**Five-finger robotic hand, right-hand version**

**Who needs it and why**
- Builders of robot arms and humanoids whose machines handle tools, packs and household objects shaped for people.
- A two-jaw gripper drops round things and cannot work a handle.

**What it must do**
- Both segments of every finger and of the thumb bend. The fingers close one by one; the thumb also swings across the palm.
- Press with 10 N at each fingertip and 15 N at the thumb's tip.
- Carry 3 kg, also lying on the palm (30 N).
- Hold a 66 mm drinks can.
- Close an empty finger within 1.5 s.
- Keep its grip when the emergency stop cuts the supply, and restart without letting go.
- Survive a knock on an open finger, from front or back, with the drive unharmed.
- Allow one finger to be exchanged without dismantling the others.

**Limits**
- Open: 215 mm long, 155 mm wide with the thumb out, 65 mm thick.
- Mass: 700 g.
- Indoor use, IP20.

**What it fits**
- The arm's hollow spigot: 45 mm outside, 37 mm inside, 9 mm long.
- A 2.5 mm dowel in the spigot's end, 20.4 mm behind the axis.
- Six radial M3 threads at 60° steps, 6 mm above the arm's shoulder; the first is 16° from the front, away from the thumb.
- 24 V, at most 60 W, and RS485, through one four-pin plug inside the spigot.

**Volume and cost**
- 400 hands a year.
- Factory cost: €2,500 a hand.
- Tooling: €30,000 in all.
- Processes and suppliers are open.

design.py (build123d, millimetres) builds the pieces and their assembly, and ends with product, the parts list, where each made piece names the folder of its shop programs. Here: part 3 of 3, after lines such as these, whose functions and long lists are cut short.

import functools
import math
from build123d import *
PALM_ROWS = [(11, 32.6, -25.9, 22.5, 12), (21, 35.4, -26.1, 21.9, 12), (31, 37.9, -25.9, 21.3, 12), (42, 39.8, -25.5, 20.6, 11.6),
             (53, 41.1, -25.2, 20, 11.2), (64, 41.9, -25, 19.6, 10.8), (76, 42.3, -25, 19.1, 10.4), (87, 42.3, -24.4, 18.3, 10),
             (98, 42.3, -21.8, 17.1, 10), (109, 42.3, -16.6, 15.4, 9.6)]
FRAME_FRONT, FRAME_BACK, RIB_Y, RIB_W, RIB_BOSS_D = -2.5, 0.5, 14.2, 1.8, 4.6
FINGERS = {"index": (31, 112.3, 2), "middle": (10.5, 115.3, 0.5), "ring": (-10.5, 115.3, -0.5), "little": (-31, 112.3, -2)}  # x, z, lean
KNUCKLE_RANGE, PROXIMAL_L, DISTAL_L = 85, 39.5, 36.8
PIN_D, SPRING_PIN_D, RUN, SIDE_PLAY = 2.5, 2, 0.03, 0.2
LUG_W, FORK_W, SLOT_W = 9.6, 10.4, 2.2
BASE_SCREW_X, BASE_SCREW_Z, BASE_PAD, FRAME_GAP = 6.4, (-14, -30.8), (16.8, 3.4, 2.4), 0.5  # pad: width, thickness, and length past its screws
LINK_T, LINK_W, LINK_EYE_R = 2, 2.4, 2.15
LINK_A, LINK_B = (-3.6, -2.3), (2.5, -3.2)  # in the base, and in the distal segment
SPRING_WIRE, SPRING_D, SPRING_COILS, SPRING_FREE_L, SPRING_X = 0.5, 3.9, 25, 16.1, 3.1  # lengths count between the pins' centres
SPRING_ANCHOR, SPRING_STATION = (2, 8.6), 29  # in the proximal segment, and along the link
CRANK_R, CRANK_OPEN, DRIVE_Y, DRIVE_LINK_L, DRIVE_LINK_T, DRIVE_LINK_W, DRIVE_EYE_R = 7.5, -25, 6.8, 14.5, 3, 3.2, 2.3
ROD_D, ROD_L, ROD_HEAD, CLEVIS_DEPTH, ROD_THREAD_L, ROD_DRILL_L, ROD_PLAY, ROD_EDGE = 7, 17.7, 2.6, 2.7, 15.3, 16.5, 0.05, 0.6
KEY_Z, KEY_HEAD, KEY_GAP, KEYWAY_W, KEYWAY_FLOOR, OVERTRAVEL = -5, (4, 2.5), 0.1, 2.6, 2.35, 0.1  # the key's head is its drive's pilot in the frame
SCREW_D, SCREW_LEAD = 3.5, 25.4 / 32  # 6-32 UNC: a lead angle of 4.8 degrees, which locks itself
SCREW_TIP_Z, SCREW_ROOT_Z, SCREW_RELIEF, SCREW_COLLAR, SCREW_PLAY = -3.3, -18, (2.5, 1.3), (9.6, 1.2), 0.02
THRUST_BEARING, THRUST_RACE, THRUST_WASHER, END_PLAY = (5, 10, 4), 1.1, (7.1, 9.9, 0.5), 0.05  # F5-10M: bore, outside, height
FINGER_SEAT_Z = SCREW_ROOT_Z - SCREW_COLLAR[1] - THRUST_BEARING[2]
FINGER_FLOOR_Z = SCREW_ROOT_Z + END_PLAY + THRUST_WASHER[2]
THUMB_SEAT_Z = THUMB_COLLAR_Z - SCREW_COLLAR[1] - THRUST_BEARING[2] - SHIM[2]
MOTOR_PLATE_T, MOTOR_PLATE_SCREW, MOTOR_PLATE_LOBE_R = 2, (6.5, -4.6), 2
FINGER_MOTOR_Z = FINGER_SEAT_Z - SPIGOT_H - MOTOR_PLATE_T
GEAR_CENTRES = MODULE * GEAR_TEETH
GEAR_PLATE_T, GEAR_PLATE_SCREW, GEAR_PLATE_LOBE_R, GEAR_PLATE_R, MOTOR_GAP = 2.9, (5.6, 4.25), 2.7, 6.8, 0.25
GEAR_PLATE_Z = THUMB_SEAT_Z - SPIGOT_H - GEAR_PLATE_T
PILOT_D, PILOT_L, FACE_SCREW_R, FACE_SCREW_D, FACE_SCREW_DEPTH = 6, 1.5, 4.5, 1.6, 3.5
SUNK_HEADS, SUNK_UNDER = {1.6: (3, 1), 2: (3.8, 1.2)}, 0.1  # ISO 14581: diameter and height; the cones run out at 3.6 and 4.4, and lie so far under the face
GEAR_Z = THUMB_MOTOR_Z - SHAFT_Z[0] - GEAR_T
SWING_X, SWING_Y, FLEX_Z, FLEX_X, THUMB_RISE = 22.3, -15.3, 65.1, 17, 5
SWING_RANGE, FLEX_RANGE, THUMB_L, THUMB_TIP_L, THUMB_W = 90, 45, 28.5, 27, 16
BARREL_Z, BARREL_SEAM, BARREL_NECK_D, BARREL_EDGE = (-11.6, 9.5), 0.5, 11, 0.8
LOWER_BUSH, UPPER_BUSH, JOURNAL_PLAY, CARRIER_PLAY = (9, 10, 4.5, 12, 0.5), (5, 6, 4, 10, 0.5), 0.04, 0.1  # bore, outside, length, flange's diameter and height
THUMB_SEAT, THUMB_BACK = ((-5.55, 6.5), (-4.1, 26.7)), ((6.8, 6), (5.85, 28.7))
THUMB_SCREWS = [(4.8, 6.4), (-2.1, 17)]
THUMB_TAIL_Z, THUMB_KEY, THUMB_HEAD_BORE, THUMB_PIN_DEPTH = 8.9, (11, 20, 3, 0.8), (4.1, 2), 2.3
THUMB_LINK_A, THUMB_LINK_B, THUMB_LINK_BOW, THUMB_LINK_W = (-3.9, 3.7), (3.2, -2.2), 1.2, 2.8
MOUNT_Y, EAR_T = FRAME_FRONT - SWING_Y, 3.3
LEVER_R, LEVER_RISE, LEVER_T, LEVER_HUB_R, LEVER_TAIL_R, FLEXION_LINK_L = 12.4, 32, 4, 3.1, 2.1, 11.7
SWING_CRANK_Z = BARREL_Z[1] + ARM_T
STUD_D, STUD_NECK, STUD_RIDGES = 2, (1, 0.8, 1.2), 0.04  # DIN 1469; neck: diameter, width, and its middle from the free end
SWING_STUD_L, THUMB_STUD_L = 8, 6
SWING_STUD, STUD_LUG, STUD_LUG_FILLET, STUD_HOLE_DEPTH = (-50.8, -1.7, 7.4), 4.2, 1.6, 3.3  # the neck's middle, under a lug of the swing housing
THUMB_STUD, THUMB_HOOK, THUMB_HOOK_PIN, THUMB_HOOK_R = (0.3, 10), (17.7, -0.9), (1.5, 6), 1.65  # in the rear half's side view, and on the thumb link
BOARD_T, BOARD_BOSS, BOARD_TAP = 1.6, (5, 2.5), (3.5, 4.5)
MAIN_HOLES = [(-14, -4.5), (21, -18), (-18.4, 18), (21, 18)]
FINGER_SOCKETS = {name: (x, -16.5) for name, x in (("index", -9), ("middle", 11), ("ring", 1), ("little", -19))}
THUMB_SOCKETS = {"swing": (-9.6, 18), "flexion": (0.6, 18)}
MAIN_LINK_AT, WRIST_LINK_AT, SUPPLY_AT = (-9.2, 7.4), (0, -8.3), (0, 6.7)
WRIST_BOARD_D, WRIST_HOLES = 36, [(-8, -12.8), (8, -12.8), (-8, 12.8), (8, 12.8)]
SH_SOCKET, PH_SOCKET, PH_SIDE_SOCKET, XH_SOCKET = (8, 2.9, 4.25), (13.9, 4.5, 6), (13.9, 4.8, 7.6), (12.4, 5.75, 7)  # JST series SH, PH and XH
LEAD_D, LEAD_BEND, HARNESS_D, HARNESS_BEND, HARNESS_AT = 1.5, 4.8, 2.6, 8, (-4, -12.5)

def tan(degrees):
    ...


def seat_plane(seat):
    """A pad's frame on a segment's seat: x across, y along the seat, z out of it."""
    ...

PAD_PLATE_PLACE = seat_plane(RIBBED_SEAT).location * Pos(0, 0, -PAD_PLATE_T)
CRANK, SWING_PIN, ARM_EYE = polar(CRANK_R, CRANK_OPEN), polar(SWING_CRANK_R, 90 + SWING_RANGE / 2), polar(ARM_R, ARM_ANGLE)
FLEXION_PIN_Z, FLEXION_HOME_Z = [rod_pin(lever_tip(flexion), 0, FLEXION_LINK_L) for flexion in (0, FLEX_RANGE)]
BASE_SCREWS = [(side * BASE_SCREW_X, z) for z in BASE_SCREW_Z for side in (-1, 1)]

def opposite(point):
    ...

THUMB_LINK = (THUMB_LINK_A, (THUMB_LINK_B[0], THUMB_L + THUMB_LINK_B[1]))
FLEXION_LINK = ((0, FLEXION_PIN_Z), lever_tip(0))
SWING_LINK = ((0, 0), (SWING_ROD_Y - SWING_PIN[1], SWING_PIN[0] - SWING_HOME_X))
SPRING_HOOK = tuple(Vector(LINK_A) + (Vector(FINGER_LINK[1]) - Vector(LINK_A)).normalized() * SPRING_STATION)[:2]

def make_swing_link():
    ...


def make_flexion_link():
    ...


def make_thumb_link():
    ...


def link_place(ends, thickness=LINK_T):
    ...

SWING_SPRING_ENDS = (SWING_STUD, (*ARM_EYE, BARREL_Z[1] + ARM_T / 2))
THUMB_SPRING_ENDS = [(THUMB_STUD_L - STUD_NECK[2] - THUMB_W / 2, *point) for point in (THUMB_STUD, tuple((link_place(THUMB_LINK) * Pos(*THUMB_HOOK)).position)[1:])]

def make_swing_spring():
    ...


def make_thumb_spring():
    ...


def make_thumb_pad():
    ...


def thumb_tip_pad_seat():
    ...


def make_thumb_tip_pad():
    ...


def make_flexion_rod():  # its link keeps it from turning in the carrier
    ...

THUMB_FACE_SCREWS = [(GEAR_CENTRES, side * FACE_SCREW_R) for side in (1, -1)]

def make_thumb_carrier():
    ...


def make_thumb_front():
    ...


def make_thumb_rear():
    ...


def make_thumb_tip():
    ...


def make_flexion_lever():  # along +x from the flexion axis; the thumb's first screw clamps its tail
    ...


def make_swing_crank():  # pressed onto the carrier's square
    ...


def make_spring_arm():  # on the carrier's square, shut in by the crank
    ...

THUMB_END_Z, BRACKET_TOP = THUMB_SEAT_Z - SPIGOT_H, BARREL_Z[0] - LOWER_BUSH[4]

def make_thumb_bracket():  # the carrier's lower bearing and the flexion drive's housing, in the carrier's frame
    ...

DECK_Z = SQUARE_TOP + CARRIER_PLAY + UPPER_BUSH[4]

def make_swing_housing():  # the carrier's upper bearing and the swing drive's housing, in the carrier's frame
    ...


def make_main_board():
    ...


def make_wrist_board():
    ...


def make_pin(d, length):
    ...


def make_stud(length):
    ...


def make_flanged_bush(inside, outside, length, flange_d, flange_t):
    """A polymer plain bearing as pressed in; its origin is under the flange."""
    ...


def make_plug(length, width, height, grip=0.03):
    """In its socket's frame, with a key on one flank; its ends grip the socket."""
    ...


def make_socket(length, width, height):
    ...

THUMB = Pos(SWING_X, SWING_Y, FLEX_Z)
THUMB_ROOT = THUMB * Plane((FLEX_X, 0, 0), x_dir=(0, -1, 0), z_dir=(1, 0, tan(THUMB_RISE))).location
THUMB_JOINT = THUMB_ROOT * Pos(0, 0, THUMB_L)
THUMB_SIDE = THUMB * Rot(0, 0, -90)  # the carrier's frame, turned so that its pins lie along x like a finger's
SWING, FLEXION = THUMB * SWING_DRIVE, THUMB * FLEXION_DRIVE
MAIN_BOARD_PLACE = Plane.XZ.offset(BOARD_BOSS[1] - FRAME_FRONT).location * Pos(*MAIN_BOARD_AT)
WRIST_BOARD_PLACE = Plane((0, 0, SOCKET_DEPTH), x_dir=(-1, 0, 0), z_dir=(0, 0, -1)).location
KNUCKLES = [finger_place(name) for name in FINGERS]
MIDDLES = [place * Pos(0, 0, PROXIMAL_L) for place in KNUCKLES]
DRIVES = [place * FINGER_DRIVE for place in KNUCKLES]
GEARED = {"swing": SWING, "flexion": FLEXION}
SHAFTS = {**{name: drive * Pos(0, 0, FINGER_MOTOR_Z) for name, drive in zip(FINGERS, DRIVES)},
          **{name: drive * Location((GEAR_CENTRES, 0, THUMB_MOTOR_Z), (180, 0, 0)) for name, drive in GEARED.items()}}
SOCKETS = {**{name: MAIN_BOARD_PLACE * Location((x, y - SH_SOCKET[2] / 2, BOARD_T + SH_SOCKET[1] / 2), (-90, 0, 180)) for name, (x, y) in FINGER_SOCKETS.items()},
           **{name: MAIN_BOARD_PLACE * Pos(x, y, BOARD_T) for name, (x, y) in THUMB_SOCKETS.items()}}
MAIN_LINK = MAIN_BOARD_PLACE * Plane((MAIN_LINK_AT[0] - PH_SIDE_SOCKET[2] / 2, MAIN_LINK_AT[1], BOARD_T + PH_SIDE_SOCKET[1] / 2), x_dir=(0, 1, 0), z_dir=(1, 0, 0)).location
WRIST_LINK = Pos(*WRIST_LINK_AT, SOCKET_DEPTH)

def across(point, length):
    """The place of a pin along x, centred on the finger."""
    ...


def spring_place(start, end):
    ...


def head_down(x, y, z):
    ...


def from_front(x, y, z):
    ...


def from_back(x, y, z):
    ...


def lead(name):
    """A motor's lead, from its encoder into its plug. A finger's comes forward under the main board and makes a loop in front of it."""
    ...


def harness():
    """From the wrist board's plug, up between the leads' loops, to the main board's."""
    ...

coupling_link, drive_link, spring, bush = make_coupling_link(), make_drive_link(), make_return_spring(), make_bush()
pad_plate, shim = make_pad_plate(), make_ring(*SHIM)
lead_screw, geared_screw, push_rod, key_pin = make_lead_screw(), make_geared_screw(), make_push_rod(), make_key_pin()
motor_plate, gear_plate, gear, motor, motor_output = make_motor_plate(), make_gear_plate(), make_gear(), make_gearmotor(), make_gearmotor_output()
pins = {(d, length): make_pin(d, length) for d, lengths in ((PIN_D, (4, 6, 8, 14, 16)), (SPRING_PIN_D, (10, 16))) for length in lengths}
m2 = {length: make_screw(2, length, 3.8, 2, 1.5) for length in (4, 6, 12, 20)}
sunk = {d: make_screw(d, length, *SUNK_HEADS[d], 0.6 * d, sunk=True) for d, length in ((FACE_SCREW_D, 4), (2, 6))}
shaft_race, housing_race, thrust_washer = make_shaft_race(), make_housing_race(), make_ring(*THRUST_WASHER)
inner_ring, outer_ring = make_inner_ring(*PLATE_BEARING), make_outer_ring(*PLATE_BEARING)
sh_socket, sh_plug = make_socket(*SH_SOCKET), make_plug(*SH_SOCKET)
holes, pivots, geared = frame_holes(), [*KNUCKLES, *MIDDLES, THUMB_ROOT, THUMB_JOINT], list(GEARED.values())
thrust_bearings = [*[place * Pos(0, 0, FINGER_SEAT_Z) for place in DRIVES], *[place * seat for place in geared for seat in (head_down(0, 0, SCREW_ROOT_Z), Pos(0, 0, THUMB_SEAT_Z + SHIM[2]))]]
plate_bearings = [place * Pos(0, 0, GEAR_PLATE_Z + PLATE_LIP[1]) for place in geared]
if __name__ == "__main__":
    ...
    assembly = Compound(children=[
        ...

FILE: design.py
        *[place * spring_place((x, *SPRING_ANCHOR), (x, *SPRING_HOOK)) * spring for place in KNUCKLES for x in (-SPRING_X, SPRING_X)],  # Return spring
        *[place * Location((side * LUG_W / 2, 0, 0), (0, side * 90, 0)) * bush for place in pivots for side in (-1, 1)],  # Bush
        *[place * across((0, 0), 16) * pins[PIN_D, 16] for place in KNUCKLES],  # Knuckle pin
        *[place * across(CRANK, 16) * pins[PIN_D, 16] for place in KNUCKLES],  # Crank pin
        *[place * across((0, 0), 14) * pins[PIN_D, 14] for place in pivots[4:]],  # Pivot pin
        *[place * across(LINK_A, 8) * pins[PIN_D, 8] for place in KNUCKLES],  # Anchor pin
        THUMB_ROOT * across(THUMB_LINK_A, 8) * pins[PIN_D, 8],  # Anchor pin-5
        *[place * across(LINK_B, 6) * pins[PIN_D, 6] for place in MIDDLES],  # Link pin
        THUMB_JOINT * across(THUMB_LINK_B, 6) * pins[PIN_D, 6],  # Link pin-5
        *[place * across(SPRING_ANCHOR, 16) * pins[SPRING_PIN_D, 16] for place in KNUCKLES],  # Spring pin
        *[place * across(SPRING_HOOK, 10) * pins[SPRING_PIN_D, 10] for place in KNUCKLES],  # Hook pin
        *[place * from_back(x, BASE_PAD[1], z) * m2[6] for place in KNUCKLES for x, z in BASE_SCREWS],  # Base screw

        *[place * lead_screw for place in DRIVES],  # Lead screw
        *[place * push_rod for place in [*DRIVES, SWING]],  # Push rod
        *[place * across((0, 0), 6) * pins[PIN_D, 6] for place in [*DRIVES, SWING, THUMB_SIDE * Pos(0, 0, FLEXION_PIN_Z)]],  # Rod pin
        *[place * from_front(0, -DRIVE_Y, KEY_Z) * key_pin for place in [*DRIVES, SWING]],  # Key pin
        *[place * shaft_race for place in thrust_bearings],  # Thrust bearing inner
        *[place * housing_race for place in thrust_bearings],  # Thrust bearing outer
        *[place * Pos(0, 0, FINGER_FLOOR_Z - THRUST_WASHER[2]) * thrust_washer for place in DRIVES],  # Thrust washer
        *[place * motor_plate for place in DRIVES],  # Motor plate
        *[place * head_down(x, y, FINGER_MOTOR_Z) * m2[6] for place in DRIVES for x, y in opposite(MOTOR_PLATE_SCREW)],  # Plate screw
        *[SHAFTS[name] * motor for name in FINGERS],  # Finger motor
        *[SHAFTS[name] * motor_output for name in FINGERS],  # Finger motor shaft
        *[place * Pos(x, y, FINGER_MOTOR_Z + MOTOR_PLATE_T - SUNK_UNDER) * sunk[FACE_SCREW_D] for place in DRIVES for x, y in opposite((FACE_SCREW_R, 0))],  # Motor screw
        *[place * head_down(x, y, GEAR_PLATE_Z + SUNK_UNDER) * sunk[FACE_SCREW_D] for place in geared for x, y in THUMB_FACE_SCREWS],  # Motor screw

        THUMB * make_thumb_carrier(),  # Thumb carrier-1
        THUMB_ROOT * make_thumb_front(),  # Thumb front-1
        THUMB_ROOT * make_thumb_rear(),  # Thumb rear-1
        THUMB_JOINT * make_thumb_tip(),  # Thumb tip-1
        THUMB_ROOT * seat_plane(THUMB_SEAT).location * make_thumb_pad(),  # Thumb pad-1
        THUMB_JOINT * seat_plane(thumb_tip_pad_seat()).location * make_thumb_tip_pad(),  # Thumb tip pad-1
        THUMB_ROOT * link_place(THUMB_LINK) * make_thumb_link(),  # Thumb link-1
        *[THUMB_ROOT * Location((THUMB_HEAD_BORE[1] - THUMB_W / 2, *point), (0, -90, 0)) * m2[12] for point in THUMB_SCREWS],  # Thumb screw
        THUMB * Plane((FLEX_X, -LEVER_T / 2, 0), x_dir=(-1, 0, tan(LEVER_RISE)), z_dir=(0, 1, 0)).location * make_flexion_lever(),  # Flexion lever-1
        THUMB_SIDE * across(FLEXION_LINK[1], LEVER_T) * pins[PIN_D, LEVER_T],  # Lever pin-1
        THUMB_SIDE * link_place(FLEXION_LINK) * make_flexion_link(),  # Flexion link-1
        THUMB_SIDE * Pos(0, 0, FLEXION_PIN_Z) * make_flexion_rod(),  # Flexion rod-1
        THUMB * Pos(0, 0, BARREL_Z[1]) * make_spring_arm(),  # Spring arm-1
        THUMB * spring_place(*SWING_SPRING_ENDS) * make_swing_spring(),  # Swing spring-1
        THUMB_ROOT * spring_place(*THUMB_SPRING_ENDS) * make_thumb_spring(),  # Thumb spring-1
        THUMB * head_down(*SWING_STUD[:2], SWING_STUD[2] + SWING_STUD_L - STUD_NECK[2]) * make_stud(SWING_STUD_L),  # Long spring stud-1
        THUMB_ROOT * across(THUMB_STUD, THUMB_W) * make_stud(THUMB_STUD_L),  # Spring stud-1
        THUMB_ROOT * link_place(THUMB_LINK) * Pos(*THUMB_HOOK, LINK_T - THUMB_HOOK_PIN[1]) * make_pin(*THUMB_HOOK_PIN),  # Thumb hook pin-1
        THUMB * Pos(0, 0, SWING_CRANK_Z) * make_swing_crank(),  # Swing crank-1
        THUMB * Pos(*SWING_PIN, SWING_CRANK_Z) * pins[PIN_D, 8],  # Swing pin-1
        SWING * link_place(SWING_LINK, DRIVE_LINK_T) * make_swing_link(),  # Swing link-1
        THUMB * make_thumb_bracket(),  # Thumb bracket-1
        THUMB * make_swing_housing(),  # Swing housing-1
        THUMB * Pos(0, 0, BRACKET_TOP) * make_flanged_bush(*LOWER_BUSH),  # Lower bush-1
        THUMB * head_down(0, 0, DECK_Z) * make_flanged_bush(*UPPER_BUSH),  # Upper bush-1
        *[place * geared_screw for place in geared],  # Geared screw
        *[place * Pos(0, 0, THUMB_SEAT_Z) * shim for place in geared],  # Shim
        *[place * gear_plate for place in geared],  # Gear plate
        *[place * inner_ring for place in plate_bearings],  # Plate bearing inner
        *[place * outer_ring for place in plate_bearings],  # Plate bearing outer
        *[place * head_down(x, y, GEAR_PLATE_Z + SUNK_UNDER) * sunk[2] for place in geared for x, y in opposite(GEAR_PLATE_SCREW)],  # Gear plate screw
        *[place * Pos(x, 0, GEAR_Z) * gear for place in geared for x in (0, GEAR_CENTRES)],  # Gear
        SHAFTS["swing"] * Rot(0, 0, 90) * motor,  # Swing motor-1
        SHAFTS["swing"] * motor_output,  # Swing motor shaft-1
        SHAFTS["flexion"] * Rot(0, 0, 90) * motor,  # Flexion motor-1
        SHAFTS["flexion"] * motor_output,  # Flexion motor shaft-1
        *[from_front(x, FRAME_FRONT - EAR_T, z) * m2[6] for x, z in holes["thumb"]],  # Bracket screw

        MAIN_BOARD_PLACE * make_main_board(),  # Main board-1
        WRIST_BOARD_PLACE * make_wrist_board(),  # Wrist board-1
        *[MAIN_BOARD_PLACE * Pos(x, y, BOARD_T) * m2[4] for x, y in MAIN_HOLES],  # Board screw
        *[WRIST_BOARD_PLACE * Pos(x, y, BOARD_T) * m2[4] for x, y in WRIST_HOLES],  # Board screw
        *[SOCKETS[name] * sh_socket for name in FINGER_SOCKETS],  # Finger socket
        *[SOCKETS[name] * sh_socket for name in THUMB_SOCKETS],  # Motor socket
        *[place * sh_plug for place in SOCKETS.values()],  # Motor plug
        MAIN_LINK * make_socket(*PH_SIDE_SOCKET),  # Main link socket-1
        MAIN_LINK * make_plug(*PH_SIDE_SOCKET),  # Main link plug-1
        WRIST_LINK * make_socket(*PH_SOCKET),  # Wrist link socket-1
        WRIST_LINK * make_plug(*PH_SOCKET),  # Wrist link plug-1
        WRIST_BOARD_PLACE * Pos(*SUPPLY_AT, BOARD_T) * make_socket(*XH_SOCKET),  # Supply socket-1
    ])

    # ======== Product

    def made(name, material, finish, **more):
        return {name: {"folder": name.lower().replace(" ", "_"), "material": material, "finish": finish, **more}}

    def thread(male, d, pitch, start, end, x=0):
        return {"male": male, "d": d, "pitch": pitch, "from": [x, 0, start], "to": [x, 0, end]}

    def gearmotor(name, ratio):
        unit = {"bought": f"coreless DC motor 24 V, 0.4 A peak, with two-stage planetary gearhead {ratio}:1 and encoder, 12x50 in all", "material": "steel"}
        face_threads = [thread(False, FACE_SCREW_D, 0.35, 0, -FACE_SCREW_DEPTH, x) for x in (-FACE_SCREW_R, FACE_SCREW_R)]
        return {name: {**unit, "finish": "black paint", "grams": 26.5, "threads": face_threads}, f"{name} shaft": {**unit, "finish": "steel", "grams": 0.45}}

    def bearing(name, bought):
        return {f"{name} bearing {ring}": {"bought": bought, "material": "bearing steel 100Cr6", "finish": "steel"} for ring in ("inner", "outer")}

    def polymer(bought):
        return {"bought": bought, "material": "PA6-GF30", "finish": "dark grey plastic"}

    def connector(name, bought, grams):
        return {name: {"bought": bought, "material": "PA6", "finish": "white plastic", "grams": grams}}

    def black(bought):
        return {"bought": bought, "finish": "blackened steel"}

    def countersunk(d, pitch, length):
        return {**black(f"countersunk screw ISO14581 M{d}x{length}"), "material": "steel", "threads": [thread(True, d, pitch, -SUNK_HEADS[d][1], -length)]}

    def pin(size, standard="ISO8734 "):
        return {"bought": f"hardened dowel pin {standard}{size} m6", "material": "stainless steel 420", "finish": "stainless steel"}

    def stud(length):
        return {"bought": f"grooved pin with neck DIN1469 {STUD_D}x{length}", "material": "stainless steel 303", "finish": "stainless steel"}

    def copies(name, *numbers):
        return [f"{name}-{n}" for n in numbers]

    def pair(name, n):
        return copies(name, 2 * n - 1, 2 * n)

    def at(place, *point):
        return list((place * Pos(*point)).position)

    def way(place, *direction):
        return list((place * Pos(*direction)).position - place.position)

    def hinge(name, on, moves, place, point=(0, 0), axis=(1, 0, 0), **more):
        return {"name": name, "type": "hinge", "on": on, "moves": moves, "at": at(place, 0, *point), "axis": way(place, *axis), **more}

    def slide(name, on, place):
        return {"name": name, "type": "slide", "on": on, "moves": name, "at": at(place, 0, 0, KEY_Z), "axis": way(place, 0, 0, 1)}

    def loop(first, second, place, point):
        return {"between": [first, second], "at": at(place, 0, *point), "axis": way(place, 1, 0, 0)}

    def put(names, place, direction, travel, **more):
        return {"put": [names] if isinstance(names, str) else names, "from": way(place, *direction), "travel": travel, **more}

    def rings(name, n):
        return [f"{name} bearing inner-{n}", f"{name} bearing outer-{n}"]

    def bushed(piece, n, place):
        return [{"put": [piece]}, put(f"Bush-{2 * n - 1}", place, LEFT, 6), put(f"Bush-{2 * n}", place, RIGHT, 6)]

    def rod_group(name, rod, link, n, drive):
        return {"group": f"{name} rod", "steps": [{"put": [rod]}, put(link, drive, ABOVE, 8), put(f"Rod pin-{n}", drive, RIGHT, 8)]}

    HAND, RIGHT, LEFT, BACK, FRONT, ABOVE, BELOW = Location(), (1, 0, 0), (-1, 0, 0), (0, 1, 0), (0, -1, 0), (0, 0, 1), (0, 0, -1)
    AL, HARD_AL, BRONZE, STEEL, STAINLESS = "aluminium 6061-T6", "aluminium 7075-T6", "phosphor bronze", "alloy steel 42CrMo4", "stainless steel 303"
    BRIGHT, DARK, RUBBER = "aluminium", "black", "#3c3c3c rubber"
    bodies, finger_steps, drive_steps = {"palm": ["Wrist collar-1", "Palm frame-1"]}, [], {}
    joins, joints, stops, loops, couples, springs, drives, tools = [], [], [], [], [], [], [], []

    # Each motor runs free at 16,000 rpm, the most that its gearhead takes; it gives 3.8 mN m rated and 5.7 at its bridge's limit, and the gearheads pass 80%.
    # The speeds listed are the least over each range with nothing in the hand; at rated load they are 60% of that.
    # At a friction of 0.15 a screw needs 0.4 N mm for each newton of thrust: 350 N at most, on thrust bearings whose static rating is 830 N
    for n, (name, knuckle, middle, drive) in enumerate(zip(FINGERS, KNUCKLES, MIDDLES, DRIVES), 1):
        own = lambda *pieces: [f"{piece}-{n}" for piece in pieces]
        bodies |= {f"{name} proximal": own("Proximal", "Pad plate", "Ribbed pad", "Knuckle pin", "Crank pin", "Pivot pin", "Spring pin") + pair("Return spring", n),
                   f"{name} distal": own("Distal", "Tip pad", "Link pin") + pair("Bush", n + 4),
                   f"{name} link": own("Coupling link", "Hook pin"), f"{name} drive link": own("Drive link"), f"{name} rod": own("Push rod", "Rod pin"),
                   f"{name} screw": own("Lead screw", "Thrust bearing inner", "Finger motor shaft")}
        joins += [[*own(part, seat), "press"] for seat, parts in (("Proximal", ("Knuckle pin", "Crank pin", "Pivot pin")), ("Finger base", ("Anchor pin", "Key pin")),
                                                                  ("Distal", ["Link pin"]), ("Push rod", ["Rod pin"])) for part in parts]
        joins += [[part, f"{piece}-{n}", "press"] for piece, k in (("Finger base", n), ("Distal", n + 4)) for part in pair("Bush", k)]
        joins += [[*own(a, b), "glue"] for a, b in (("Pad plate", "Proximal"), ("Ribbed pad", "Pad plate"), ("Tip pad", "Distal"), ("Spring pin", "Proximal"), ("Hook pin", "Coupling link"))]
        joints += [hinge(f"{name} knuckle", "palm", f"{name} proximal", knuckle, range=[0, KNUCKLE_RANGE]),
                   hinge(f"{name} middle joint", f"{name} proximal", f"{name} distal", middle),
                   hinge(f"{name} link", "palm", f"{name} link", knuckle, LINK_A), slide(f"{name} rod", "palm", drive),
                   hinge(f"{name} drive link", f"{name} rod", f"{name} drive link", drive),
                   hinge(f"{name} screw", "palm", f"{name} screw", drive, (0, FINGER_SEAT_Z), ABOVE)]
        stops.append({"joint": f"{name} knuckle", "at": 0, "between": own("Crank pin", "Finger base")})
        loops += [loop(f"{name} link", f"{name} distal", middle, LINK_B), loop(f"{name} drive link", f"{name} proximal", knuckle, CRANK)]
        couples.append({"follows": f"{name} screw", "drive": f"{name} rod", "ratio": -360 / SCREW_LEAD, "between": own("Lead screw", "Push rod")})
        springs += [{"copy": copy, "from": [f"{name} proximal", at(knuckle, x, *SPRING_ANCHOR)], "to": [f"{name} link", at(knuckle, x, *SPRING_HOOK)]}
                    for copy, x in zip(pair("Return spring", n), (-SPRING_X, SPRING_X))]
        # 25:1 gives 190 N rated and 285 N peak. Open, the lever is 6.8 and the pad moves 96 mm a radian: of 1.29 N m, 10 N take 0.96 and the springs 0.015,
        # which leaves 0.3 for the pins' friction. Closed, the lever is 5.2 and the pad moves 57: of 0.98 N m they take 0.57 and 0.04.
        # The torques listed hold from open to 70 degrees. It closes in 1.3 s
        drives.append({"joint": f"{name} knuckle", "by": own("Finger motor", "Finger motor shaft"), "rated": 1.1, "peak": 1.6, "speed": 62})
        tools.append({"on": f"Tip pad-{n}", "at": at(middle, 0, -4.5, 27), "payload_kg": 1})
        # A finger and its drive are built and tried on the bench. The pins go in with a stepped punch, which sets their depth
        finger_steps += [
            {"group": f"{name} link", "steps": [{"put": own("Coupling link")}, put(own("Hook pin"), knuckle, RIGHT, 8)]},
            {"group": f"{name} tip", "steps": [*bushed(f"Distal-{n}", n + 4, middle), put(f"@{name} link", middle, BELOW, 8), put(own("Link pin"), middle, RIGHT, 12)]},
            rod_group(name, f"Push rod-{n}", f"Drive link-{n}", n, drive),
            {"group": f"{name} motor", "steps": [{"put": own("Finger motor", "Finger motor shaft")}, put(own("Motor plate"), drive, ABOVE, 7), put(pair("Motor screw", n), drive, ABOVE, 6)]},
            {"group": f"{name} base", "steps": [*bushed(f"Finger base-{n}", n, knuckle), put(f"@{name} rod", drive, BELOW, 46), put(own("Key pin"), drive, FRONT, 6),
                                                put(own("Thrust washer"), drive, BELOW, 8), put(own("Lead screw"), drive, BELOW, 22), put(rings("Thrust", n), drive, BELOW, 6),
                                                put(f"@{name} motor", drive, BELOW, 6), put(pair("Plate screw", n), drive, BELOW, 8)]},
            {"group": name, "steps": [{"put": own("Proximal")}, put(f"@{name} tip", knuckle, ABOVE, 54), put(own("Pivot pin"), knuckle, RIGHT, 16), put(own("Spring pin"), knuckle, RIGHT, 18),
                                      put(pair("Return spring", n), knuckle, FRONT, 12), put(f"@{name} base", knuckle, BELOW, 18), put(own("Knuckle pin"), knuckle, RIGHT, 18),
                                      put(own("Crank pin"), knuckle, RIGHT, 18), put(own("Anchor pin"), knuckle, RIGHT, 14),
                                      put(own("Pad plate"), knuckle * PAD_PLATE_PLACE, ABOVE, 6), put(own("Ribbed pad", "Tip pad"), knuckle, FRONT, 10)]},
            # Its lead goes ahead of it, through the frame's lower window or round its edge, and is plugged in from the front
            put(f"@{name}", knuckle, BACK, 26), put(copies("Base screw", *range(4 * n - 3, 4 * n + 1)), knuckle, BACK, 18), {"put": own("Motor plug"), "path": [[0, 0, 4], [0, -12, 0]]}]

    for n, (name, drive) in enumerate(GEARED.items(), 1):
        (screw_gear, motor_gear), screw, by = pair("Gear", n), f"Geared screw-{n}", [f"{name.capitalize()} motor{part}-1" for part in ("", " shaft")]
        bodies |= {f"{name} screw": [screw, screw_gear, f"Plate bearing inner-{n}", *pair("Thrust bearing inner", n + 2)], f"{name} motor": [by[1], motor_gear]}
        # The gears' flats carry the torque; retaining compound only keeps them on their shafts
        joins += [[screw_gear, screw, "glue"], [motor_gear, by[1], "glue"], [f"Plate bearing outer-{n}", f"Gear plate-{n}", "press"]]
        joints += [hinge(f"{name} screw", "palm", f"{name} screw", drive, (0, THUMB_SEAT_Z), ABOVE), hinge(f"{name} motor", "palm", f"{name} motor", drive * Pos(GEAR_CENTRES, 0, GEAR_Z), axis=ABOVE)]
        couples += [{"follows": f"{name} screw", "drive": f"{name} rod", "ratio": -360 / SCREW_LEAD, "between": [screw, "Push rod-5" if name == "swing" else "Flexion rod-1"]},
                    {"follows": f"{name} motor", "drive": f"{name} screw", "ratio": -1, "between": [motor_gear, screw_gear]}]
        drive_steps[name] = ({"group": f"{name} motor", "steps": [{"put": [f"Gear plate-{n}"]}, put(rings("Plate", n), drive, ABOVE, 5), put(by, drive, ABOVE, 9),
                                                                   put(pair("Motor screw", n + 4), drive, BELOW, 8)]},
                             [put(rings("Thrust", 2 * n + 3), drive, BELOW, 11), put(screw, drive, BELOW, 26), put(rings("Thrust", 2 * n + 4), drive, BELOW, 12), put(f"Shim-{n}", drive, BELOW, 10),
                              put(f"@{name} motor", drive, BELOW, 50), put(pair("Gear plate screw", n), drive, BELOW, 10), put(screw_gear, drive, BELOW, 6), put(motor_gear, drive, BELOW, 6)])

    bodies |= {"thumb carrier": ["Thumb carrier-1", "Spring arm-1", "Swing spring-1", "Swing crank-1", "Swing pin-1", "Anchor pin-5", *pair("Bush", 9)],
               "thumb proximal": ["Thumb front-1", "Thumb rear-1", "Thumb pad-1", "Flexion lever-1", "Lever pin-1", "Spring stud-1", "Thumb spring-1",
                                  *pair("Thumb screw", 1), *pair("Pivot pin", 3)],
               "thumb tip": ["Thumb tip-1", "Thumb tip pad-1", "Link pin-5", *pair("Bush", 10)], "thumb link": ["Thumb link-1", "Thumb hook pin-1"],
               "swing rod": ["Push rod-5", "Rod pin-5"], "swing link": ["Swing link-1"], "flexion rod": ["Flexion rod-1", "Rod pin-6"], "flexion link": ["Flexion link-1"]}
    sockets = copies("Finger socket", 1, 2, 3, 4) + pair("Motor socket", 1)
    pressed = {"Thumb carrier-1": ["Swing crank-1", "Anchor pin-5", *pair("Bush", 9)], "Thumb rear-1": [*pair("Pivot pin", 3), "Spring stud-1"],
               "Thumb tip-1": ["Link pin-5", *pair("Bush", 10)],
               "Swing crank-1": ["Swing pin-1"], "Flexion lever-1": ["Lever pin-1"], "Push rod-5": ["Rod pin-5"], "Flexion rod-1": ["Rod pin-6"],
               "Thumb bracket-1": ["Lower bush-1"], "Swing housing-1": ["Upper bush-1", "Key pin-5", "Long spring stud-1"], "Palm frame-1": copies("Dowel", *range(1, 7)),
               # The knurled inserts are set with heat, and the plugs are held by their friction locks
               "Palm carrier-1": copies("Insert", 1, 2, 3, 4), "Main link socket-1": ["Main link plug-1"], "Wrist link socket-1": ["Wrist link plug-1"],
               **{socket: [f"Motor plug-{n}"] for n, socket in enumerate(sockets, 1)}}
    # Screws in metal go in with medium threadlocker, which no join names; threads, pins, eyes and gears are greased
    joins += [[part, seat, "press"] for seat, parts in pressed.items() for part in parts]
    joins += [["Thumb pad-1", "Thumb front-1", "glue"], ["Thumb tip pad-1", "Thumb tip-1", "glue"], ["Thumb hook pin-1", "Thumb link-1", "glue"],
              ["Palm skin-1", "Palm carrier-1", "overmould"]]
    joins += [[socket, "Main board-1", "solder"] for socket in ["Main link socket-1", *sockets]]
    joins += [[socket, "Wrist board-1", "solder"] for socket in ("Wrist link socket-1", "Supply socket-1")]
    # Below 45 degrees of swing the thumb's pad would meet the notch, so the controller ends flexion at 32 there
    joints += [hinge("thumb swing", "palm", "thumb carrier", THUMB, axis=BELOW, range=[0, SWING_RANGE]),
               hinge("thumb flexion", "thumb carrier", "thumb proximal", THUMB_ROOT, range=[0, FLEX_RANGE], after={"thumb swing": 60}),
               hinge("thumb tip joint", "thumb proximal", "thumb tip", THUMB_JOINT), hinge("thumb link", "thumb carrier", "thumb link", THUMB_ROOT, THUMB_LINK_A),
               slide("swing rod", "palm", SWING), hinge("swing link", "swing rod", "swing link", SWING),
               # The flexion rod turns with the carrier on its screw, so a full swing also shifts flexion by 0.9 degrees, which the controller takes out
               slide("flexion rod", "thumb carrier", THUMB * Pos(0, 0, FLEXION_PIN_Z)), hinge("flexion link", "flexion rod", "flexion link", THUMB_SIDE, FLEXION_LINK[0])]
    loops += [loop("thumb link", "thumb tip", THUMB_JOINT, THUMB_LINK_B), loop("swing link", "thumb carrier", SWING, SWING_LINK[1]),
              loop("flexion link", "thumb proximal", THUMB_SIDE, FLEXION_LINK[1])]
    springs += [{"copy": copy, "from": [first, at(place, *ends[0])], "to": [second, at(place, *ends[1])]}
                for copy, first, second, place, ends in (("Swing spring-1", "palm", "thumb carrier", THUMB, SWING_SPRING_ENDS),
                                                         ("Thumb spring-1", "thumb proximal", "thumb link", THUMB_ROOT, THUMB_SPRING_ENDS))]
    # The spur gears pass 96%. Swing: 32:1 gives 233 N on a lever of 4.9 open, 7.1 half way and 5.2 across, so 1.13 and 1.21 N m at the ends;
    # its spring takes 0.013 and 0.056 there (one and a half times the thumb's weight at least), and 15 N on the pad take 0.96.
    # Flexion: 19:1 gives 139 N on a lever of 14.9 open and 10.8 flexed, so 2.07 to 1.5 N m, of which its spring takes 0.01 and 15 N take 1.09 to 0.73
    drives += [{"joint": "thumb swing", "by": ["Swing motor-1", "Swing motor shaft-1"], "rated": 1.1, "peak": 1.65, "speed": 51},
               {"joint": "thumb flexion", "by": ["Flexion motor-1", "Flexion motor shaft-1"], "rated": 1.45, "peak": 2.2, "speed": 40, "with": "thumb swing"}]
    tools.append({"on": "Thumb tip pad-1", "at": at(THUMB_JOINT, 0, -3, 19), "payload_kg": 1.5})

    thumb_steps = [
        {"group": "thumb link", "steps": [{"put": ["Thumb link-1"]}, put("Thumb hook pin-1", THUMB_ROOT, LEFT, 6)]},
        {"group": "thumb tip", "steps": [*bushed("Thumb tip-1", 10, THUMB_JOINT), put("@thumb link", THUMB_JOINT, BELOW, 8), put("Link pin-5", THUMB_JOINT, RIGHT, 12)]},
        {"group": "thumb rear", "steps": [{"put": ["Thumb rear-1"]}, put([*pair("Pivot pin", 3), "Spring stud-1"], THUMB_ROOT, RIGHT, 10)]},
        {"group": "lever", "steps": [{"put": ["Flexion lever-1"]}, put("Flexion link-1", THUMB, LEFT, 10), put("Lever pin-1", THUMB, BACK, 6)]},
        {"group": "crank", "steps": [{"put": ["Swing crank-1"]}, put("Swing pin-1", THUMB, ABOVE, 6)]},
        rod_group("swing", "Push rod-5", "Swing link-1", 5, SWING), drive_steps["swing"][0], drive_steps["flexion"][0],
        {"group": "swing drive", "steps": [{"put": ["Swing housing-1"]}, put(["Upper bush-1", "Long spring stud-1"], THUMB, BELOW, 12), put("@swing rod", SWING, BELOW, 53),
                                           put("Key pin-5", SWING, FRONT, 7), *drive_steps["swing"][1]]},
        {"group": "flexion drive", "steps": [{"put": ["Thumb bracket-1"]}, put("Lower bush-1", THUMB, ABOVE, 6), *drive_steps["flexion"][1]]},
        {"group": "thumb", "steps": [
            *bushed("Thumb carrier-1", 9, THUMB_ROOT), put("Spring arm-1", THUMB, ABOVE, 14), put("@crank", THUMB, ABOVE, 13),
            put("Flexion rod-1", THUMB, BELOW, 18), put("@lever", THUMB, RIGHT, 26), put("Rod pin-6", THUMB, BACK, 10),
            put("@thumb tip", THUMB_ROOT, FRONT, 12), put("Anchor pin-5", THUMB_ROOT, RIGHT, 12), put("@thumb rear", THUMB_ROOT, LEFT, 16), put("Thumb spring-1", THUMB_ROOT, RIGHT, 12),
            put("Thumb front-1", THUMB_ROOT, RIGHT, 10), put(pair("Thumb screw", 1), THUMB_ROOT, LEFT, 16), put(["Thumb pad-1", "Thumb tip pad-1"], THUMB_ROOT, FRONT, 10),
            put("@flexion drive", THUMB, BELOW, 30), put("@swing drive", THUMB, ABOVE, 16)]},
        put("@thumb", HAND, FRONT, 30), put(copies("Bracket screw", 1, 2, 3, 4, 5), HAND, FRONT, 30),
        # The swing spring lies in front of the swing housing's third screw, so it is hooked in after it
        put("Swing spring-1", THUMB, FRONT, 12), put(pair("Motor plug", 3), HAND, FRONT, 20)]
    closed = lambda *angles: {f"{name} knuckle": angle for name, angle in zip(FINGERS, angles)}
    screw_threads = [thread(True, SCREW_D, SCREW_LEAD, SCREW_ROOT_Z + SCREW_RELIEF[1], SCREW_TIP_Z)]
    rod_threads = [thread(False, SCREW_D, SCREW_LEAD, -ROD_L, ROD_THREAD_L - ROD_L)]

    product = {
        "name": "Five-finger dexterous robotic hand",
        "yearly": 400,
        "part_of": "robot arm",
        "stands": False,
        "mounted": ["Wrist collar-1"],
        "pieces": {
            **made("Wrist collar", AL, BRIGHT), **made("Palm frame", AL, DARK), **made("Back shell", AL, BRIGHT, inside=DARK),
            **made("Palm carrier", "PC-ABS", "black plastic"), **made("Palm skin", "TPE", RUBBER),
            **made("Finger base", HARD_AL, BRIGHT), **made("Proximal", AL, BRIGHT), **made("Distal", AL, BRIGHT), **made("Pad plate", "aluminium 5052-H32", BRIGHT),
            **made("Ribbed pad", "rubber NBR", RUBBER), **made("Tip pad", "rubber NBR", RUBBER), **made("Thumb pad", "rubber NBR", RUBBER), **made("Thumb tip pad", "rubber NBR", RUBBER),
            **made("Coupling link", BRONZE, DARK), **made("Drive link", BRONZE, "bronze"), **made("Thumb link", BRONZE, DARK),
            **made("Flexion link", BRONZE, DARK), **made("Swing link", BRONZE, "bronze"),
            **made("Bush", BRONZE, "bronze"), **made("Return spring", "spring steel", "steel"), **made("Key pin", STAINLESS, "stainless steel"),
            **made("Lead screw", STAINLESS, "stainless steel", threads=screw_threads), **made("Geared screw", STAINLESS, "stainless steel", threads=screw_threads),
            **made("Push rod", BRONZE, "bronze", threads=rod_threads), **made("Flexion rod", BRONZE, "bronze", threads=rod_threads),
            **made("Motor plate", HARD_AL, DARK), **made("Gear plate", HARD_AL, DARK), **made("Gear", STEEL, "steel"),
            **made("Thumb carrier", HARD_AL, BRIGHT), **made("Thumb front", AL, BRIGHT), **made("Thumb rear", AL, BRIGHT), **made("Thumb tip", AL, BRIGHT),
            **made("Flexion lever", STEEL, "blackened steel"), **made("Swing crank", STEEL, "blackened steel"),
            **made("Spring arm", "steel DC01", "blackened steel"), **made("Swing spring", "spring steel", "steel"), **made("Thumb spring", "spring steel", "steel"),
            **made("Thumb bracket", AL, DARK), **made("Swing housing", AL, DARK), **made("Main board", "FR4", "green plastic"), **made("Wrist board", "FR4", "green plastic"),
            **gearmotor("Finger motor", 25), **gearmotor("Swing motor", 32), **gearmotor("Flexion motor", 19),
            **bearing("Thrust", "thrust ball bearing F5-10M 5x10x4"), **bearing("Plate", "BEARING 683"),
            "Thrust washer": polymer("polymer thrust washer 7x10x0.5"),
            "Shim": {"bought": "precision shim ring 5x10x0.3", "material": "stainless spring steel 301", "finish": "stainless steel"},
            "Spring stud": stud(THUMB_STUD_L), "Long spring stud": stud(SWING_STUD_L), "Thumb hook pin": pin("1.5x6"),
            "Lower bush": polymer("flanged polymer plain bearing 9x10x4.5"), "Upper bush": polymer("flanged polymer plain bearing 5x6x4"),
            "Knuckle pin": pin("2.5x16"), "Crank pin": pin("2.5x16"), "Pivot pin": pin("2.5x14"), "Rod pin": pin("2.5x6"), "Swing pin": pin("2.5x8"), "Lever pin": pin("2.5x4", ""),
            "Anchor pin": pin("2.5x8"), "Link pin": pin("2.5x6"), "Spring pin": pin("2x16"), "Hook pin": pin("2x10"), "Dowel": pin("2.5x6"),
            "Insert": {"bought": "INSERT M2x4"}, "Foot screw": {"bought": "ISO10642 M3x8"}, "Motor screw": countersunk(FACE_SCREW_D, 0.35, 4), "Gear plate screw": countersunk(2, 0.4, 6),
            "Palm screw": black("ISO4762 M2x6"), "Rib screw": black("ISO4762 M2x20"), "Shell screw": black("ISO4762 M2x6"), "Base screw": black("ISO4762 M2x6"),
            "Plate screw": black("ISO4762 M2x6"), "Thumb screw": black("ISO4762 M2x12"), "Bracket screw": black("ISO4762 M2x6"), "Board screw": black("ISO4762 M2x4"),
            **connector("Finger socket", "JST SH socket SM06B-SRSS-TB, 1 A", 0.15), **connector("Motor socket", "JST SH socket BM06B-SRSS-TB, 1 A", 0.15),
            **connector("Motor plug", "JST SH plug SHR-06V-S", 0.1),
            **connector("Main link socket", "JST PH socket S6B-PH-K, 2 A", 0.4), **connector("Main link plug", "JST PH plug PHR-6", 0.3),
            **connector("Wrist link socket", "JST PH socket B6B-PH-K, 2 A", 0.3), **connector("Wrist link plug", "JST PH plug PHR-6", 0.3),
            **connector("Supply socket", "JST XH socket B4B-XH-A, 3 A", 0.5),
        },
        "bodies": bodies, "joins": joins, "joints": joints, "stops": stops, "loops": loops, "couples": couples, "springs": springs, "drives": drives, "tools": tools,

        # Supply: 24 V, 2.5 A from the arm through the supply socket, a 3 A fuse, a series diode and a surge clamp on the wrist board.
        #   The arm's emergency stop cuts this rail, and with it all six drives; the screws then hold the grip, so there are no brakes.
        #   Without power, a finger is freed by taking off the back shell and the four screws of its base; its lead's loop pays out 25 mm.
        # 3.3 V, 0.15 A: step-down converter on the main board, for the controller, its FRAM, the transceiver and the six encoders.
        #   A diode and 220 uF keep it up for 80 ms after the rail has gone. The controller senses the rail, shorts the motors, counts until
        #   they stand (20 ms) and writes all six positions to the FRAM, so the hand starts again as it stood, without letting go.
        # Harness, six cores of AWG 26: two for 24 V, two for ground and the RS485 pair, from the wrist board to the main board.
        #   An SM712 array behind the main board's link socket clamps both bus lines against static discharges.
        # Each motor: one DRV8231A bridge on the main board, which chops at 0.4 A and reports its current to an ADC input of the STM32G474.
        #   No bridge input is on a pin that is pulled up in reset, so the bridges' own pull-downs keep all motors off until the controller runs.
        #   From the current the controller closes to a set force, reports the grip, and limits the winding's heat.
        #   Each encoder has two timer inputs. A lead has six cores of AWG 32 (motor pair, 3.3 V, ground, channels A and B); none crosses a joint.
        #   Zero is found once, at low current: a finger and the swing at the keyway's end, flexion at the carrier's heel.
        "cables": [{"d": HARNESS_D, "finish": "red plastic", "through": [["palm", list(point), list(direction)] for point, direction in harness()]},
                   *[{"d": LEAD_D, "finish": "black plastic", "through": [["palm", list(point), list(direction)] for point, direction in lead(name)]} for name in SHAFTS]],
        "order": [
            {"group": "frame", "steps": [{"put": ["Palm frame-1"]}, put(copies("Dowel", 1, 2, 3, 4), HAND, BACK, 15), put(pair("Dowel", 3), HAND, FRONT, 8)]},
            {"put": ["Wrist collar-1"]}, put("@frame", HAND, ABOVE, 10), put(copies("Foot screw", 1, 2, 3, 4), HAND, BELOW, 20),
            {"group": "wrist board", "steps": [{"put": ["Wrist board-1"]}, put("Wrist link socket-1", HAND, ABOVE, 5), put("Supply socket-1", HAND, BELOW, 5)]},
            put("@wrist board", HAND, BELOW, 18), put(copies("Board screw", 5, 6, 7, 8), HAND, BELOW, 15), put("Wrist link plug-1", HAND, ABOVE, 8),
            {"group": "main board", "steps": [{"put": ["Main board-1"]}, put(["Main link socket-1", *sockets], HAND, FRONT, 5)]},
            put("@main board", HAND, FRONT, 30), put(copies("Board screw", 1, 2, 3, 4), HAND, FRONT, 30), {"put": ["Main link plug-1"], "path": [[6.5, 0, 0], [0, -12, 0]]},
            *finger_steps, *thumb_steps,
            # The skin is moulded onto the carrier, not put on it
            {"group": "palm cover", "steps": [{"put": ["Palm carrier-1"]}, put("Palm skin-1", HAND, FRONT, 30), put(copies("Insert", 1, 2, 3, 4), HAND, BACK, 6)]},
            put("@palm cover", HAND, FRONT, 35), put([*copies("Palm screw", 1, 2, 3), "Rib screw-1"], HAND, BACK, 25),
            put("Back shell-1", HAND, BACK, 25), put(copies("Shell screw", 1, 2, 3, 4), HAND, BACK, 12)],
        "show": [{"move": {"thumb swing": 85}, "seconds": 1.7}, {"move": {"index knuckle": 46, "thumb flexion": 28}, "seconds": 0.8},
                 {"move": {"index knuckle": 0, "thumb flexion": 0}, "seconds": 0.8}, {"move": {"thumb swing": 35}, "seconds": 1},
                 {"move": {**closed(85, 85, 85, 85), "thumb flexion": 30}, "seconds": 1.4},
                 {"move": {**closed(0, 0, 0, 0), "thumb flexion": 0, "thumb swing": 0}, "seconds": 1.4}],
        "spec": {"grams": 630, "size": [138, 57, 192], "volts": 24, "watts": 60, "ip": 20,
                 # 10 N on each fingertip, 15 N on the thumb's, and 3 kg lying in the palm
                 "loads": [*[{"on": tool["on"], "at": tool["at"], "newtons": 10, "way": BACK} for tool in tools[:4]],
                           {"on": tools[4]["on"], "at": tools[4]["at"], "newtons": 15, "way": BELOW},
                           {"on": "Palm skin-1", "at": [-5, PALM_ROWS[5][2], PALM_ROWS[5][0]], "newtons": 30, "way": BACK}]},
    }
